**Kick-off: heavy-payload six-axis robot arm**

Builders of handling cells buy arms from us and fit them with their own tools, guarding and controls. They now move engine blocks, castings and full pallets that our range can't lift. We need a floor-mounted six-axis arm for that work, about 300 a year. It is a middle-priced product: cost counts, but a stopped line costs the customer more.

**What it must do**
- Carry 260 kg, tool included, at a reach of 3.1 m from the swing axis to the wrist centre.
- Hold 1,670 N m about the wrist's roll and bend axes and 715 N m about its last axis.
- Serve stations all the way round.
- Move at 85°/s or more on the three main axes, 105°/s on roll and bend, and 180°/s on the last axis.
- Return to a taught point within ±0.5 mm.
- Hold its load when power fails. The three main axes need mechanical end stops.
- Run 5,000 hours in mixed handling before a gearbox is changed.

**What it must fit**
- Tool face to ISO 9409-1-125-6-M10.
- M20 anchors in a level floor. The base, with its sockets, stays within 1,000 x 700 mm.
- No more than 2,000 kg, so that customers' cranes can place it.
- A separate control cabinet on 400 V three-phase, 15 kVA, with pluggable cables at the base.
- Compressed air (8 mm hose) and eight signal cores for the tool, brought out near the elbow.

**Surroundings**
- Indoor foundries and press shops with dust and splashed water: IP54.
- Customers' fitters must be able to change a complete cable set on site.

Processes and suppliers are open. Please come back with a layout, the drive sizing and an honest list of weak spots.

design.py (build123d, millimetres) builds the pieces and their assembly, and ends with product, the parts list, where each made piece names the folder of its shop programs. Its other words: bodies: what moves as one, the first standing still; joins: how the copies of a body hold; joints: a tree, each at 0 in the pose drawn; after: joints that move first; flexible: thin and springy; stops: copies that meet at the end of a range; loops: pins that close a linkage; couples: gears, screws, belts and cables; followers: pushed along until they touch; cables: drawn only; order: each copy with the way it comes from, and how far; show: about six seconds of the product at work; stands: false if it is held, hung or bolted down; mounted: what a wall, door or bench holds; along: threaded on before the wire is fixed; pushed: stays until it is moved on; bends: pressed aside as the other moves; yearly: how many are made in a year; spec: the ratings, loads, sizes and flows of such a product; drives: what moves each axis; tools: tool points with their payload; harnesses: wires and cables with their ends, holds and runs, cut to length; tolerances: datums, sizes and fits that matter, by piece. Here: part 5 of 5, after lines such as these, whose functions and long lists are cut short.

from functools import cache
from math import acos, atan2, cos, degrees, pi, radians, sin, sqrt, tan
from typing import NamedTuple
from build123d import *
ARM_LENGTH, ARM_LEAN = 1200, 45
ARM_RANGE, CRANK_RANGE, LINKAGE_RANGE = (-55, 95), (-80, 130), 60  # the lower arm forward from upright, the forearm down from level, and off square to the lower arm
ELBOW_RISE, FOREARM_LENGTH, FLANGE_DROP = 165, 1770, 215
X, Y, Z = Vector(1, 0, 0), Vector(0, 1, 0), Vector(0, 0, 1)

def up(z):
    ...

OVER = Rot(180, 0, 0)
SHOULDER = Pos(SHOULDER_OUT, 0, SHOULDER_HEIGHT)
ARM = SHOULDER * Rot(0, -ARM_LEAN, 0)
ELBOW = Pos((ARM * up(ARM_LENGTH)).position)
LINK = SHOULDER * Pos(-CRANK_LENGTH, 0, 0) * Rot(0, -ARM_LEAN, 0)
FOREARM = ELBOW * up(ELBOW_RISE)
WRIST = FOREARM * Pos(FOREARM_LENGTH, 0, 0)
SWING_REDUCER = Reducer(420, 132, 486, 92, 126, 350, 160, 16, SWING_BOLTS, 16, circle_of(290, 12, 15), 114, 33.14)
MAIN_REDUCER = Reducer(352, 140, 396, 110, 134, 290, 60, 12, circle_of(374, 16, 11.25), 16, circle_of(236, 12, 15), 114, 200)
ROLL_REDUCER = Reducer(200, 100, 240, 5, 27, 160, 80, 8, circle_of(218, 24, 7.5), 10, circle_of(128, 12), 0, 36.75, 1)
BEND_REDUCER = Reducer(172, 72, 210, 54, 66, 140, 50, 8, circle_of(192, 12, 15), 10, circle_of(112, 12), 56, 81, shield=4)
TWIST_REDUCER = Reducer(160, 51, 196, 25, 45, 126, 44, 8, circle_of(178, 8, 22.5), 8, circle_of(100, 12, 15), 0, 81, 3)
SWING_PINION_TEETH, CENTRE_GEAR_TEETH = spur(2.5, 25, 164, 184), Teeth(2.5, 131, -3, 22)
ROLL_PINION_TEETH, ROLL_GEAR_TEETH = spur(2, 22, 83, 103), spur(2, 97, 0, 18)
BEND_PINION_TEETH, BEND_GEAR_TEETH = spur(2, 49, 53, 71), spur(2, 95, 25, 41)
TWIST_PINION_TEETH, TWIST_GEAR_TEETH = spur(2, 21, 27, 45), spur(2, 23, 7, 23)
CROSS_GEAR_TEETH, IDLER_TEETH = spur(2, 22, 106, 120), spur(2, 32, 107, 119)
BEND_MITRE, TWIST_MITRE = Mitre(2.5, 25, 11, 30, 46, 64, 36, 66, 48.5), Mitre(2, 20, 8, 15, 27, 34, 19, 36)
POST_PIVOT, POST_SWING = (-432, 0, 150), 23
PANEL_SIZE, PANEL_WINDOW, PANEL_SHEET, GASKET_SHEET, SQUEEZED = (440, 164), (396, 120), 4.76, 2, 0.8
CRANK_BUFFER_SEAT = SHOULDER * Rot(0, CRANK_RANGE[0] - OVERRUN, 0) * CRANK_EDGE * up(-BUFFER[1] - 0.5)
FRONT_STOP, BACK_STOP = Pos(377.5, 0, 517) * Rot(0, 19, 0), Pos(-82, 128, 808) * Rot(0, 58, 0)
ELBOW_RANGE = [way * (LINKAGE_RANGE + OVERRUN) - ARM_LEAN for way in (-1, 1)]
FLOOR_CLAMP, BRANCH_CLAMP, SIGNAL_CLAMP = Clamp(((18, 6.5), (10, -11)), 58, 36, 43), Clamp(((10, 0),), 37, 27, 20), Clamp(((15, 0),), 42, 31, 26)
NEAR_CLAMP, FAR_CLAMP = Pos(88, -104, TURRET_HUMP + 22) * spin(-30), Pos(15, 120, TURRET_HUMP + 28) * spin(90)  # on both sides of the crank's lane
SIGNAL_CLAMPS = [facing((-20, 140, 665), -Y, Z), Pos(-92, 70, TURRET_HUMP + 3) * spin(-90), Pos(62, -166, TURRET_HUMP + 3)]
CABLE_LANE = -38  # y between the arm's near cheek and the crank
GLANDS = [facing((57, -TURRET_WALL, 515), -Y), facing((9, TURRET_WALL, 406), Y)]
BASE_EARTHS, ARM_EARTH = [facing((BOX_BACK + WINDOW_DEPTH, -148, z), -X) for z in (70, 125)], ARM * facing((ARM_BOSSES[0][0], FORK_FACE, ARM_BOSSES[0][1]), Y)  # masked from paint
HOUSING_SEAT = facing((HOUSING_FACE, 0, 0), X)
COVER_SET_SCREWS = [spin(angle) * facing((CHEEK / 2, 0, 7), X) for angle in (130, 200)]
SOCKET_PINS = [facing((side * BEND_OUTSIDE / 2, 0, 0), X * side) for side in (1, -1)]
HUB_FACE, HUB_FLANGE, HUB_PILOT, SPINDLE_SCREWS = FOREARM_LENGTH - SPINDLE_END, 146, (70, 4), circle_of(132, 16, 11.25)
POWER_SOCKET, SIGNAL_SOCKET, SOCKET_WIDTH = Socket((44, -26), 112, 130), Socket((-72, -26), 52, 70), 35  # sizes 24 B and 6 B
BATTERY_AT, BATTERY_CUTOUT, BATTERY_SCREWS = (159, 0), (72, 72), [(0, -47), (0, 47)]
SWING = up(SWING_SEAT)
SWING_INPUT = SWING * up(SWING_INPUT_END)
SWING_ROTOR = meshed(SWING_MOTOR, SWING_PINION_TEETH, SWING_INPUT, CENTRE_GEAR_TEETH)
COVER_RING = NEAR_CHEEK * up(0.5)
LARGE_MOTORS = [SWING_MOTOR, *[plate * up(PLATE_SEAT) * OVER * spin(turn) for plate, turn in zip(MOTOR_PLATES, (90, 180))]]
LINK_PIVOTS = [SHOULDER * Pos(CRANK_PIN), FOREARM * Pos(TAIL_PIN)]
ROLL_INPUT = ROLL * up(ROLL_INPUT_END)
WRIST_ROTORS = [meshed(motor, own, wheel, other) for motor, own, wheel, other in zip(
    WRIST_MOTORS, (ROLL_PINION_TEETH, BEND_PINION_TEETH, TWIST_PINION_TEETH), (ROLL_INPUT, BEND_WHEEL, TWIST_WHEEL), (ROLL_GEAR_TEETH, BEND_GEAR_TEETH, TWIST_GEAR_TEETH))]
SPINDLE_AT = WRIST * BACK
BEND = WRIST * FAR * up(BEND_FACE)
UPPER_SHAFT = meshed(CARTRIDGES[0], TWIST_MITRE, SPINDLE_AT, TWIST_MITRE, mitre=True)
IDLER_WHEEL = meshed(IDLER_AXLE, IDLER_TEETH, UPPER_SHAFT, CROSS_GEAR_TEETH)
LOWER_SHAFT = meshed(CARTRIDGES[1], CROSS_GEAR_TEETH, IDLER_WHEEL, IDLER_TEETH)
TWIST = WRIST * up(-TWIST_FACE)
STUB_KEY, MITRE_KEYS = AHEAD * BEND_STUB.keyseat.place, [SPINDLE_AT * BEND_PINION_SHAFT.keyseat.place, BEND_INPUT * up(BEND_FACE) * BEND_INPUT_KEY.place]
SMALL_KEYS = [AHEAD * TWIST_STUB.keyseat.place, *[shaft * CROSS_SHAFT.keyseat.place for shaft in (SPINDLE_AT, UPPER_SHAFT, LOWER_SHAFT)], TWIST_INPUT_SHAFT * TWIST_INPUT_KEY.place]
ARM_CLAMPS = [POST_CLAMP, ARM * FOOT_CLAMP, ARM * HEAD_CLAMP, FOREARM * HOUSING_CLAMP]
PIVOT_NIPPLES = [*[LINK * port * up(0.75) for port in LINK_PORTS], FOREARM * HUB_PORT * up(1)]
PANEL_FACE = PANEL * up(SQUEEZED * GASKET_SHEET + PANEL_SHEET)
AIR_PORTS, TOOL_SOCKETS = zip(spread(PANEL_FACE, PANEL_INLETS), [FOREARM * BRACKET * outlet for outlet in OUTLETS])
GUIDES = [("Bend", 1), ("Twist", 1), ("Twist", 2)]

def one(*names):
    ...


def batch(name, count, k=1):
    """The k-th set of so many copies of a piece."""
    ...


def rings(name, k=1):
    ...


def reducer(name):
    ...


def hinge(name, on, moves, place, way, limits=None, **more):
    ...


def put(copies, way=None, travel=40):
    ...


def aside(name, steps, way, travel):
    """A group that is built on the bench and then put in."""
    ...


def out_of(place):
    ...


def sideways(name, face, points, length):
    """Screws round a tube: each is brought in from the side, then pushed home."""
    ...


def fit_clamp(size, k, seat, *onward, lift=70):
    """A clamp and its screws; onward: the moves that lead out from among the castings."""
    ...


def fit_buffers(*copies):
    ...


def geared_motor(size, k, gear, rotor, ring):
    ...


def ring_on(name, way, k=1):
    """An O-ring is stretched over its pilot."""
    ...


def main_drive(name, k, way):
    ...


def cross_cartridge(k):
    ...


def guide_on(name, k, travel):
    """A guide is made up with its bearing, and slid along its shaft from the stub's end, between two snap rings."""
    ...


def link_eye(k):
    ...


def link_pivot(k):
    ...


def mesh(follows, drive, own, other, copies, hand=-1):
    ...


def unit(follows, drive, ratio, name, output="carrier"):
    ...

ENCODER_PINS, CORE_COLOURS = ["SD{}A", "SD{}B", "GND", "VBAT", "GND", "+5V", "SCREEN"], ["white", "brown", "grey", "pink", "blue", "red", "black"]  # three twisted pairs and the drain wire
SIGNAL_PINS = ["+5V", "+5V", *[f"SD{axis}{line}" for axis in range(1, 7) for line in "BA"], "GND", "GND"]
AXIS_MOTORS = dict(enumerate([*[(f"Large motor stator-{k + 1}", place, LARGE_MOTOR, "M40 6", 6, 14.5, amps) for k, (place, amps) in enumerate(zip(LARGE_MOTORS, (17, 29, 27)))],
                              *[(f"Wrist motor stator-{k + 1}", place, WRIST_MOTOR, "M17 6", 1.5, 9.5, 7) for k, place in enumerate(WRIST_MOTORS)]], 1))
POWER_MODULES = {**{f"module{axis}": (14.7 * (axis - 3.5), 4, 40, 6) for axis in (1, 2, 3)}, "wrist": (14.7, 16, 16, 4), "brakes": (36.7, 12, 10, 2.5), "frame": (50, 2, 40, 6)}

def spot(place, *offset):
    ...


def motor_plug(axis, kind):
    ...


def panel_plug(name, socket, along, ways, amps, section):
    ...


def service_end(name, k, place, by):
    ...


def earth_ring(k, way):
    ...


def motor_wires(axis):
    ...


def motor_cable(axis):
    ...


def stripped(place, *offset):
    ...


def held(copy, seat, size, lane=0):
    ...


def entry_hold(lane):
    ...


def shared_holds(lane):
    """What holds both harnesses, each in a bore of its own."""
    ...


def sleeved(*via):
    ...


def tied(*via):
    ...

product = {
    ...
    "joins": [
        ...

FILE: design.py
        # cups of the tapered bearings are tapped into fine-bored or ground seats; these are drawn at size
        *[[copy, seat, "press"] for seat, copies in {
            "Base-1": ["Stop pin-1"], "Wrist body-1": batch("Neck dowel", 4), "Cable tube-1": ["Liner O-ring-1"], "Tube liner-1": ["Liner O-ring-1"], "Connector panel-1": batch("Standoff", 4), "Turret-1": [*one("Tube seal", "Pinion housing", "Hand hole cap"), *batch("Dog dowel", 2), *batch("Cable gland", 2)], "Crank shaft-1": ["Support bearing inner-1"],
            "Link-1": [*batch("Link bearing outer", 4), *batch("Link seal", 4)], "Elbow housing-1": [*batch("Elbow bearing outer", 2), *batch("Elbow seal", 2)], "Forearm-1": ["Nose liner-1"], "Roll hub-1": ["Nose bearing inner-1"],
            "Roll tube-1": [*batch("Roll dowel", 4), *batch("Bend guide O-ring", 2)], "Roll flange-1": ["Bend stub seal-1"], "Spindle-1": ["Bend wrist seal-1"],
            "Bend tube-1": ["Bend socket-1", *batch("Twist guide O-ring", 4)], "Bend socket-1": batch("Socket spring pin", 2),
            **{f"{name} guide-{k}": [f"{name} guide bearing outer-{k}", *batch(f"{name} guide O-ring", 2, k)] for name, k in GUIDES},
            "Swing pinion-1": ["Swing pinion bearing inner-1"], "Roll pinion-1": ["Roll pinion bearing inner-1"],
            "Roll gear-1": ["Bend stub bearing outer-1"], "Bend stub-1": ["Bend gear-1"], "Bend gear-1": one("Twist stub bearing outer", "Twist stub seal"), "Twist stub-1": ["Twist gear-1"],
            "Bend pinion shaft-1": one("Bend front bearing inner", "Bend rear bearing inner", "Twist rear bearing outer", "Twist wrist seal", "Bend mitre"), "Bend mitre-1": ["Twist front bearing outer-1"],
            "Twist pinion shaft-1": one("Twist front bearing inner", "Twist mitre"), "Bend reducer input-1": ["Bend mitre-2"], "Twist reducer input-1": ["Twist mitre-4"], "Twist reducer carrier-1": ["Sealing cap-1"],
            "Cross shaft-1": [*batch("Cross bearing inner", 2), "Twist mitre-2"], "Cross shaft-2": [*batch("Cross bearing inner", 2, 2), "Twist mitre-3"],
            "Tilt housing-1": one("Trunnion bearing outer", "Trunnion seal", "Idler pin"), "Idler pin-1": ["Idler bearing inner-1"], "Idler-1": ["Idler bearing outer-1"],
        }.items() for copy in copies],
    ],
    "joints": [
        hinge("J1 swing", "base", "turret", SWING, Z, [-180, 180]),
        hinge("J2 shoulder", "turret", "lower arm", SHOULDER, Y, [ARM_LEAN + end for end in ARM_RANGE]),
        hinge("J3 crank", "turret", "crank", SHOULDER, Y, list(CRANK_RANGE)),  # controller and buffers also keep the linkage within its range, so each end needs J2 to follow
        hinge("elbow", "lower arm", "forearm", ELBOW, Y, ELBOW_RANGE),
        hinge("link pivot", "crank", "link", LINK, Y),
        hinge("J4 roll", "forearm", "wrist", WRIST, X, [-360, 360]),
        hinge("J5 bend", "wrist", "tilt housing", WRIST, Y, [-215, 35]),
        hinge("J6 twist", "tilt housing", "tool flange", TWIST, -Z, [-360, 360]),
        hinge("stop swing", "base", "stop post", Pos(POST_PIVOT), X, [-POST_SWING, POST_SWING], holds_by=one("Stop pad", "Stop post")),
        hinge("centre gear", "turret", "centre gear", SWING_INPUT, Z),
        hinge("swing rotor", "turret", "swing rotor", SWING_ROTOR, Z),
        hinge("shoulder rotor", "turret", "shoulder rotor", LARGE_MOTORS[1], Y),
        hinge("crank rotor", "turret", "crank rotor", LARGE_MOTORS[2], Y),
        hinge("roll gear", "forearm", "roll gear", ROLL_INPUT, X),
        *[hinge(f"{name} rotor", "forearm", f"{name} rotor", rotor, X) for name, rotor in zip(("roll", "bend", "twist"), WRIST_ROTORS)],
        hinge("bend shaft", "wrist", "bend shaft", WRIST, X),
        hinge("bend input", "wrist", "bend input", BEND, Y),
        hinge("twist shaft", "wrist", "twist shaft", WRIST, X),
        hinge("upper cross shaft", "wrist", "upper cross shaft", UPPER_SHAFT, Y),
        hinge("idler", "tilt housing", "idler", IDLER_WHEEL, Y),
        hinge("lower cross shaft", "tilt housing", "lower cross shaft", LOWER_SHAFT, Y),
        hinge("twist input", "tilt housing", "twist input", TWIST, -Z),
    ],
    "loops": [{"between": ["link", "forearm"], "at": list(LINK_PIVOTS[1].position), "axis": list(Y)}],
    "stops": [{"joint": "stop swing", "at": side * POST_SWING, "between": one("Stop post", "Base")} for side in (1, -1)]
             + [{"joint": "elbow", "at": at, "between": ["Link-1", f"Large buffer-{k}"]} for at, k in zip(ELBOW_RANGE, (4, 3))],
    "followers": [{"joint": "stop swing", "between": one("Stop post", "Stop dog"), "pushed": True}],  # the pad rights the post when the dog has gone
    "bends": [one("Stop pad", "Stop post")],

    "couples": [
        unit("centre gear", "J1 swing", SWING_REDUCER.ratio, "Swing"),
        mesh("swing rotor", "centre gear", SWING_PINION_TEETH, CENTRE_GEAR_TEETH, one("Swing pinion", "Centre gear")),
        unit("shoulder rotor", "J2 shoulder", MAIN_REDUCER.ratio, "Shoulder"),
        unit("crank rotor", "J3 crank", MAIN_REDUCER.ratio, "Crank"),
        unit("roll gear", "J4 roll", -ROLL_REDUCER.ratio, "Roll"),
        mesh("roll rotor", "roll gear", ROLL_PINION_TEETH, ROLL_GEAR_TEETH, one("Roll pinion", "Roll gear")),
        unit("bend input", "J5 bend", BEND_REDUCER.ratio, "Bend", "case"),
        mesh("bend shaft", "bend input", BEND_MITRE, BEND_MITRE, batch("Bend mitre", 2), 1),
        mesh("bend rotor", "bend shaft", BEND_PINION_TEETH, BEND_GEAR_TEETH, one("Bend pinion", "Bend gear")),
        unit("twist input", "J6 twist", -TWIST_REDUCER.ratio, "Twist"),
        mesh("lower cross shaft", "twist input", TWIST_MITRE, TWIST_MITRE, batch("Twist mitre", 2, 2), 1),
        mesh("idler", "lower cross shaft", IDLER_TEETH, CROSS_GEAR_TEETH, ["Idler-1", "Cross shaft-2"]),
        mesh("upper cross shaft", "idler", CROSS_GEAR_TEETH, IDLER_TEETH, one("Cross shaft", "Idler")),
        mesh("twist shaft", "upper cross shaft", TWIST_MITRE, TWIST_MITRE, batch("Twist mitre", 2)),
        mesh("twist rotor", "twist shaft", TWIST_PINION_TEETH, TWIST_GEAR_TEETH, one("Twist pinion", "Twist gear")),
    ],
    # Each "rated" is no more than the fitted reducer's: the mean torque of a work cycle for 6000 hours at 15 rpm. The wrist's allowed moment stands under spec's "loads".
    # At full stretch and load J2 holds 8000 N m and J3 up to 7650. Their motors give 53 x 200 x 0.8 = 8480 N m without end, and 22400 for a start.
    # The twist motor turns with J4 as well as J5
    "drives": [
        {"joint": joint, "by": [f"{size} motor stator-{k}", f"{size} motor rotor-{k}"], "rated": rated, "peak": peak, "speed": speed, "brake": True, **more}
        for joint, size, k, rated, peak, speed, more in (
            ("J1 swing", "Large", 1, 3900, 9800, 100, {}), ("J2 shoulder", "Large", 2, 7000, 17500, 105, {}), ("J3 crank", "Large", 3, 7000, 17500, 95, {}),
            ("J4 roll", "Wrist", 1, 1176, 2900, 120, {}), ("J5 bend", "Wrist", 2, 1225, 2900, 120, {"with": "J4 roll"}), ("J6 twist", "Wrist", 3, 715, 1500, 200, {"with": "J5 bend"}))
    ],
    "tools": [{"on": "Tool flange-1", "at": list((WRIST * up(-FLANGE_DROP)).position), "payload_kg": 260}],
    # Supply rails, all but the last from the controller's cabinet, whose stop circuit cuts the amplifiers and lets the brakes close:
    #   motors: six servo amplifiers, 400 V three-phase, 17, 29 and 27 A r.m.s. for J1 to J3 (30 A at stall) on 40 A contacts and M40 plugs, 7 A (11 A) for J4 to J6 on 16 A contacts and M17 plugs
    #   brakes: six 24 V outputs, 1 A each, on 10 A contacts; two more cores in the same cables and plugs
    #   encoders: 5 V, 0.75 A in all, and a serial pair for each axis; signal socket, encoder board, one screened cable to each motor; the screens are earthed through the board's standoffs
    #   tool: 24 V, 1.5 A, six signal wires and an air hose, from the panel to the bracket on the elbow housing
    #   encoder backup: four LR20 cells, 6 V, under 1 mA; battery lead, fuse and diode on the board, the same cables
    # The motor cables are jacketed and screened from the turret to their plugs. No jacket of that size bears J1's twist, so from the socket to the turret
    # their cores lie loose and greased in polyurethane sleeves with a wrapped copper screen, which joins the jackets' screens to the clamp in the cable entry.
    "harnesses": [
        {"name": "Arm", "after": "Wrist motor screw-12",
         "ends": {**{name: panel_plug("Power", POWER_SOCKET, *module) for name, module in POWER_MODULES.items()}, "earth": earth_ring(1, Y),
                  **{f"air{k}": service_end("Air bulkhead", k, place, "fitting") for k, place in enumerate(AIR_PORTS, 1)},
                  "bond": {"on": "Arm earth screw-1", "by": "ring M10", "at": spot(ARM_EARTH), "out": list(-out_of(ARM)), "row": list(Y)},
                  "jacket1": stripped(Pos(195, -160, 425) * Rot(0, -90, 0)), "jacket2": stripped(GLANDS[0] * Rot(0, -90, 0), -48, 0, -6), "jacket3": stripped(FAR_CLAMP, 40, 0, 14), "jacket4": stripped(NEAR_CLAMP, 45, 9, 18),
                  **{f"power{axis}": motor_plug(axis, "power") for axis in AXIS_MOTORS}},
         "holds": {**shared_holds(0), **{f"entry{axis}": entry_hold(axis) for axis in (2, 3)},
                   **{name: held("Floor clamp-1", NEAR_CLAMP, FLOOR_CLAMP, lane) for lane, name in enumerate(("floor", "beside"))}, "branch": held("Branch clamp-1", FAR_CLAMP, BRANCH_CLAMP)},
         "runs": [
             *[tied(name, 210, "entry") for name in ("module1", "wrist", "brakes")], *[tied(name, length, f"entry{axis}") for axis in (2, 3) for name, length in ((f"module{axis}", 210), ("brakes", 225))],
             ["frame", 210, "entry"], ["frame", 145, "earth"], ["air1", 225, "entry"], ["housing", 140, "air2"],
             sleeved("entry", 725, [-90, -12, 65], [8, -6, 170], [-8, -14, 345], [20, -58, 415], "floor"), sleeved("entry2", 705, [-100, -38, 65], [-18, -26, 170], [-20, -32, 345], [10, -72, 410], "beside"),
             sleeved("entry3", 705, [-80, 12, 60], [-8, 18, 170], [14, 18, 345], "branch"),
             sleeved("floor", 135, "jacket1"), ["jacket1", 205, "power1"],
             sleeved("beside", 255, [135, -120, 450], [85, -115, 505], "jacket2"), ["jacket2", 38, "near", 171, "power2"],
             sleeved("branch", 40, "jacket3"), ["jacket3", 70, "far", 315, "power3"],
             sleeved("floor", 46, "jacket4"), tied("jacket4", 300, [230, -130, 390], [305, -85, 425], "post"),
             ["post", 542, [305, CABLE_LANE - 10, 620], spot(SHOULDER, 40, CABLE_LANE - 8, 0), spot(ARM, 70, CABLE_LANE - 8, 130), "foot"], tied("foot", 680, spot(ARM, 105, 50, 640), "head"), sleeved("head", 470, "housing"),
             ["head", 130, "bond"], *[["housing", length, f"power{axis}"] for axis, length in ((4, 315), (5, 240), (6, 140))]],
         "wires": [*[wire for axis in AXIS_MOTORS for wire in motor_wires(axis)], ["PE", "frame.1", "earth.1", "6 mm2 green-yellow flex"], ["PE", "frame.2", "bond.1", "1.5 mm2 green-yellow flex 600 V"]],
         "cables": [*[motor_cable(axis) for axis in AXIS_MOTORS], {"kind": "PU hose 8x5.5", "d": 8, "from": "air1", "to": "air2"}]},
        {"name": "Encoder", "after": "Wrist motor screw-12",
         "ends": {**{f"tool{k}": {**service_end("Tool socket", k, place, "M12 8"), "keyed": "coding ring and label"} for k, place in enumerate(TOOL_SOCKETS, 1)},
                  **{f"encoder{axis}": motor_plug(axis, "encoder") for axis in AXIS_MOTORS},
                  **{f"board{axis}": {"board": "Encoder board-1", "ref": f"J{axis}", "keyed": f"label J{axis}"} for axis in AXIS_MOTORS}},
         "holds": {**shared_holds(1), **{name: held(f"Signal clamp-{k + 1}", SIGNAL_CLAMPS[k], SIGNAL_CLAMP) for k, name in enumerate(("top", "rear", "floor"))},
                   "signals": {"at": [-414, 84, 76], "along": [0.5, -0.87, 0]}},
         "runs": [
             *[[f"board{axis}", length, "signals"] for axis, length in zip(AXIS_MOTORS, (130, 125, 122, 120, 118, 118))], ["signals", 94, "entry"], ["tool1", 200, "entry"],
             sleeved("entry", 950, [-70, 28, 50], [-18, 22, 110], [-18, 28, 350], [-20, 85, 490], "top"),
             tied("top", 495, [-60, 145, 725], [-100, 145, 660], [-95, 140, 450], "rear", 310, [-72, -35, 376], [-10, -112, 376], "floor", 410, [230, -165, 372], [315, -70, 425], "post"),
             ["top", 430, [5, 150, 712], [30, 160, 660], [15, 165, 470], "far", 390, "encoder3"],
             ["floor", 340, [125, -178, 430], [105, -170, 570], "encoder1"], ["floor", 240, [108, -172, 420], [55, -165, 480], "near", 255, "encoder2"],
             ["post", 548, [305, CABLE_LANE + 10, 620], spot(SHOULDER, 40, CABLE_LANE + 14, 0), spot(ARM, 70, CABLE_LANE + 14, 130), "foot"], tied("foot", 675, spot(ARM, 90, 70, 640), "head"), sleeved("head", 470, "housing"),
             ["housing", 160, "tool2"], *[["housing", length, f"encoder{axis}"] for axis, length in ((4, 330), (5, 225), (6, 200))]],
         "cables": [*[{"kind": "3x2x0.14 screened robot cable", "d": 5, "from": f"board{axis}", "to": f"encoder{axis}",
                     "cores": [[net.format(axis), str(pin), str(pin), colour, 0.13 if pin in (5, 6) else 0.01] for pin, (net, colour) in enumerate(zip(ENCODER_PINS, CORE_COLOURS), 1)]} for axis in AXIS_MOTORS],
                    {"kind": "8x0.14 screened robot cable", "d": 5.4, "from": "tool1", "to": "tool2", "amps": 1.5}]},
        {"name": "Panel bond", "after": "Panel gasket-1", "ends": {"base": earth_ring(2, -Y), "panel": earth_ring(3, -Y)}, "runs": [["base", 150, "panel"]], "wires": [["PE", "base.1", "panel.1", "6 mm2 green-yellow flex"]]},
        {"name": "Signal", "after": "Earth screw-3", "ends": {"socket": panel_plug("Signal", SIGNAL_SOCKET, 0, 24, 10, 2.5), "board": {"board": "Encoder board-1", "ref": "J7"}},
         "runs": [{"via": ["socket", 100, "board"], "cover": "twisted"}],
         "wires": [[net, f"socket.{pin}", f"board.{pin}", "AWG24 " + {"+5V": "red", "GND": "blue"}.get(net, CORE_COLOURS[pin % 2]), 0.01 if net.startswith("SD") else 0.4] for pin, net in enumerate(SIGNAL_PINS, 1)]},
        {"name": "Battery", "after": "Earth screw-3", "ends": {"holder": {"on": "Battery holder-1", "by": "lead", "at": spot(PANEL_FACE, BATTERY_AT[0] - 35.5, -4, -24), "out": list(Y)}, "board": {"board": "Encoder board-1", "ref": "J8"}},
         "holds": {"pad": {"by": "tape", "on": "Connector panel-1", "at": spot(PANEL_FACE, 0, 0, -PANEL_SHEET - 1.5), "along": list(Y)}},
         "runs": [{"via": ["holder", 130, "pad", 160, "board"], "cover": "twisted"}],
         "wires": [["CELLS", "holder.1", "board.1", "AWG24 red", 0.01], ["GND", "holder.2", "board.2", "AWG24 black", 0.01]]},
    ],
    "order": [
        put("Base-1"), put("Drain plug-1", Y),
        put("Stop pad-1", Z, 100), put("Stop post-1", Z, 100), put("Stop pin-1", -X, 130), *aside("cable tube", [put("Cable tube-1"), ring_on("Tube", -Z)], Z, 60), put(batch("Tube screw", 4), Z),
        put(reducer("Swing"), Z, 220), ring_on("Swing", Z), put(batch("Swing carrier screw", 12), Z, 170), put("Centre gear-1", Z, 80), put(batch("Centre gear screw", 8), Z),
        *aside("turret", [put("Turret-1"), put(batch("Dog dowel", 2), -Z), put("Stop dog-1", -Z), put(batch("Dog screw with thread lock", 4), -Z), put("Buffer-1", out_of(CRANK_BUFFER_SEAT)), put("Buffer-2", out_of(BACK_STOP)), *fit_buffers(1, 2), put(one("Grease nipple", "Grease plug"), Z),
                          put("Pinion housing-1", Z, 180), put("Hand hole cap-1", -Y, 30)], Z, 110),
        put(batch("Turret screw", 16), Z, 90), put("Tube seal-1", Z), *aside("tube liner", [put("Tube liner-1"), put("Liner O-ring-1", -Z, 260)], Z, 270), *geared_motor("Large", 1, "Swing", SWING_ROTOR, "Large"),
        *aside("lower arm", [put("Lower arm-1"), *fit_buffers(3, 4),
                             put(rings("Support bearing"), Y), put("Bearing holder-1", Y), put(batch("Holder screw", 6), Y),
                             # a ring anvil in the crank's empty slot backs the inner ring while the shaft is pressed in; the crank then passes the shaft's end and is drawn onto its pilot
                             put("Crank shaft-1", Y, 60), {"put": ["Crank-1"], "path": [list(Y * -7), list(X * -340)]},
                             put(batch("Crank screw", 16), Y, 110), *aside("link", [put("Link-1"), *link_eye(1), *link_eye(2)], Z * 0.6 - X, 150), *link_pivot(1)], Z, 450),
        *main_drive("Shoulder", 1, -Y), *main_drive("Crank", 2, Y),
        put("Shoulder cover-1", -Y, 330), *[put(f"Cover set screw-{k + 1}", out_of(COVER_RING * place), 25) for k, place in enumerate(COVER_SET_SCREWS)],
        *aside("elbow housing", [put("Elbow housing-1"), put(rings("Elbow bearing"), Y), put("Elbow spacer-1", -Y, 160), put(rings("Elbow bearing", 2), -Y), put("Elbow seal-1", Y), put("Elbow seal-2", -Y), put("Grease nipple-4", Z), put("Grease plug-4", Y),
                                 put("Grease nipple-8", out_of(PIVOT_NIPPLES[2])), put("Outlet bracket-1", Y), put(batch("Bracket screw", 2), Y, 70), put(["Air bulkhead-2", "Tool socket-2"], X)], Z - X, 250),
        put("Elbow pin-1", Y, 280), put(batch("Elbow pin screw", 4), Y), put("Elbow sleeve-1", -Y, 80), put("Elbow end screw-1", -Y, 80),
        put("Elbow cap-1", Y), put(batch("Cap screw", 3), Y), put("Elbow cap-2", -Y), put(batch("Cap screw", 3, 2), -Y),
        *link_pivot(2),
        *aside("wrist drive", [
            put(reducer("Roll")), ring_on("Roll", -X), *aside("roll gear", [put("Roll gear-1"), put(rings("Bend stub bearing"), X)], -X, 40), put(batch("Roll gear screw", 6), -X),
            *aside("roll shaft", [put("Roll tube-1"), put(batch("Roll dowel", 2), -X), put(batch("Roll dowel", 2, 2), X), put("Roll flange-1", -X), put(batch("Roll tube screw", 16), -X), put("Bend stub seal-1", -X)], X, 40),
            put(batch("Roll flange screw", 12), X),
            *aside("bend shaft", [
                put("Bend tube-1"), put("Bend stub-1", -X), *guide_on("Bend", 1, 900),
                *aside("twist shaft", [put("Twist tube-1"), put("Twist stub-1", -X), put("Twist socket-1", X), *guide_on("Twist", 2, 1150), *guide_on("Twist", 1, 620)], X, 1700),
                put("Bend socket-1", X, 60), *[put(f"Socket spring pin-{k}", out_of(SPINDLE_AT * p), 20) for k, p in enumerate(SOCKET_PINS, 1)]], X, 1700),
            {"put": ["Bend gear key-1"], "path": [list(out_of(STUB_KEY) * 4), list(X * -40)]},
            put("Bend gear-1", -X, 90), put("Bend gear snap ring-1", -X, 70), put("Twist stub seal-1", -X, 70), put(rings("Twist stub bearing"), -X, 60), put("Twist bearing snap ring-1", -X),
            put("Small key-1", out_of(SMALL_KEYS[0])), put("Twist gear-1", -X), put("Twist gear snap ring-1", -X)], X, 170),
        *aside("forearm", [put("Forearm-1"), put("Nose liner-1", X, 50)], X, 1520), *[{"put": [plate], "path": [list(X * 220), list(way * 150)]} for plate, way in zip(batch("Collar plate", 2), (Y, -Y))],
        *sideways("Forearm screw", FOREARM * HOUSING_SEAT, ROLL_REDUCER.case_bolts, 220),
        *aside("roll hub", [put("Roll hub-1"), put(rings("Nose bearing"), -X)], X, 60), put(batch("Hub screw", 16), X, 60),
        *aside("wrist", [
            put("Wrist body-1"), put(batch("Neck dowel", 4), -X),
            *aside("spindle", [
                put("Spindle-1"), ring_on("Neck", X), put("Bend wrist seal-1", X), put(rings("Bend front bearing"), X),
                *aside("bend pinion shaft", [put("Bend pinion shaft-1"), put(rings("Bend rear bearing"), X, 140), put("Twist wrist seal-1", -X), put(rings("Twist rear bearing"), -X)], -X, 270),
                put("Bend shim-1", X), put("Bend mitre key-1", out_of(MITRE_KEYS[0])), put("Bend mitre-1", X), put(rings("Twist front bearing"), X),
                *aside("twist pinion shaft", [put("Twist pinion shaft-1"), put("Twist shim-1", X), put("Small key-2", out_of(SMALL_KEYS[1])), put("Twist mitre-1", X)], X, 260)], -X, 100),
            put(batch("Neck screw", 12), -X, 120), put("Tilt housing-1", -Z, 200),
            *aside("bend reducer", [put(reducer("Bend")), ring_on("Bend", Y), put("Bend shim-2", -Y), put("Bend mitre key-2", out_of(MITRE_KEYS[1])), put("Bend mitre-2", -Y)], Y, 110),
            put(batch("Bend carrier screw", 12), Y, 90), put("Bend cover-1", Y), put("Pressure ring-1", Y), put(batch("Bend cover screw", 12), Y, 50), put("Grease nipple-5", Y), put("Grease plug-5", -X),
            put("Trunnion seal-1", -Y), *cross_cartridge(1), put(rings("Trunnion bearing"), -Y), *cross_cartridge(2), put("Idler pin-1", -Y),
            *aside("idler", [put("Idler-1"), put(rings("Idler bearing"), -Y)], -Y, 40), put("Wrist gasket-1", -Y), put("Wrist cover-1", -Y), put(batch("Wrist cover screw", 6), -Y),
            *aside("twist reducer", [put(reducer("Twist")), ring_on("Twist", Z), put("Twist shim-4", Z), put("Small key-5", out_of(SMALL_KEYS[4])), put("Twist mitre-4", Z), put("Sealing cap-1", -Z)], -Z, 60),
            put(batch("Twist case screw", 8), -Z), put("Tool flange-1", -Z), put(batch("Flange screw with thread lock", 12), -Z)], X, 130),
        *sideways("Spindle screw", SPINDLE_AT * OVER, SPINDLE_SCREWS, 35),
        *[step for k, name in enumerate(("Roll", "Bend", "Twist")) for step in geared_motor("Wrist", k + 1, name, WRIST_ROTORS[k], "Small")],
        # the harnesses are drawn in now; entry, clamps and grommets close round them, and the panel is plugged while it is held off the base
        put("Cable entry-1", -X, 200), put(batch("Entry screw", 4), -X, 200), *fit_clamp("Floor", 1, NEAR_CLAMP, Y * 130, X * -700), *fit_clamp("Branch", 1, FAR_CLAMP),
        *fit_clamp("Signal", 1, SIGNAL_CLAMPS[0], X * -500, lift=30), *fit_clamp("Signal", 2, SIGNAL_CLAMPS[1]), *fit_clamp("Signal", 3, SIGNAL_CLAMPS[2], Y * 190, X * -700),
        *fit_clamp("Arm", 1, ARM_CLAMPS[0], lift=60), *fit_clamp("Arm", 2, ARM_CLAMPS[1], Y * -400, lift=230), *fit_clamp("Arm", 3, ARM_CLAMPS[2]), *fit_clamp("Arm", 4, ARM_CLAMPS[3], X * -150, lift=10),
        put("Cable gland-1", -Y), put("Cable gland-2", Y), put("Arm earth screw-1", Y), put(batch("Earth screw", 2), -X, 110), put("Panel gasket-1", -X),
        *aside("panel", [put("Connector panel-1"), put(batch("Standoff", 4), -X), put("Encoder board-1", X), put(batch("Board screw", 4), X), put(one("Power socket", "Signal socket"), -X), put("Battery holder-1", -X, 60),
                         put(batch("Socket screw", 10), -X), put(one("Air bulkhead", "Tool socket"), -X), put("Earth screw-3", X)], -X, 60),
        put(batch("Panel screw", 8), -X), put(batch("Backup cell", 4), -X, 70), put("Battery lid-1", -X), put("Socket screw-11", -X),
    ],
    "show": [
        {"move": {"J2 shoulder": 85, "J3 crank": 25, "J5 bend": -25}, "seconds": 1.4},
        {"move": {"J2 shoulder": 50, "J3 crank": 0, "J5 bend": 0, "J6 twist": 90}, "seconds": 0.9},
        {"move": {"J1 swing": 100, "J4 roll": 120, "J5 bend": -130, "J6 twist": 270}, "seconds": 1.4},
        {"move": {"J2 shoulder": 75, "J3 crank": 20, "J4 roll": 0, "J5 bend": -20, "J6 twist": 180}, "seconds": 1.2},
        {"move": {"J1 swing": 0, "J2 shoulder": 0, "J3 crank": 0, "J5 bend": 0, "J6 twist": 0}, "seconds": 1.4},
    ],
    "stands": False,
    "mounted": ["Base-1"],
    # each pair is bolted up, has its dowel holes finish-reamed through both pieces, and stays a set
    "tolerances": {"together": [["Stop dog", "Turret"], ["Roll flange", "Roll tube"], ["Roll hub", "Roll tube"], ["Spindle", "Wrist body"]]},
    "spec": {"grams": 1800000, "volts": 400, "watts": 15000, "ip": 54, "mates": [["Tool flange-1", "PCD 125"]],
             "loads": [{"joint": joint, "newton_metres": moment} for joint, moment in (("J4 roll", 1670), ("J5 bend", 1670), ("J6 twist", 715))]},
}
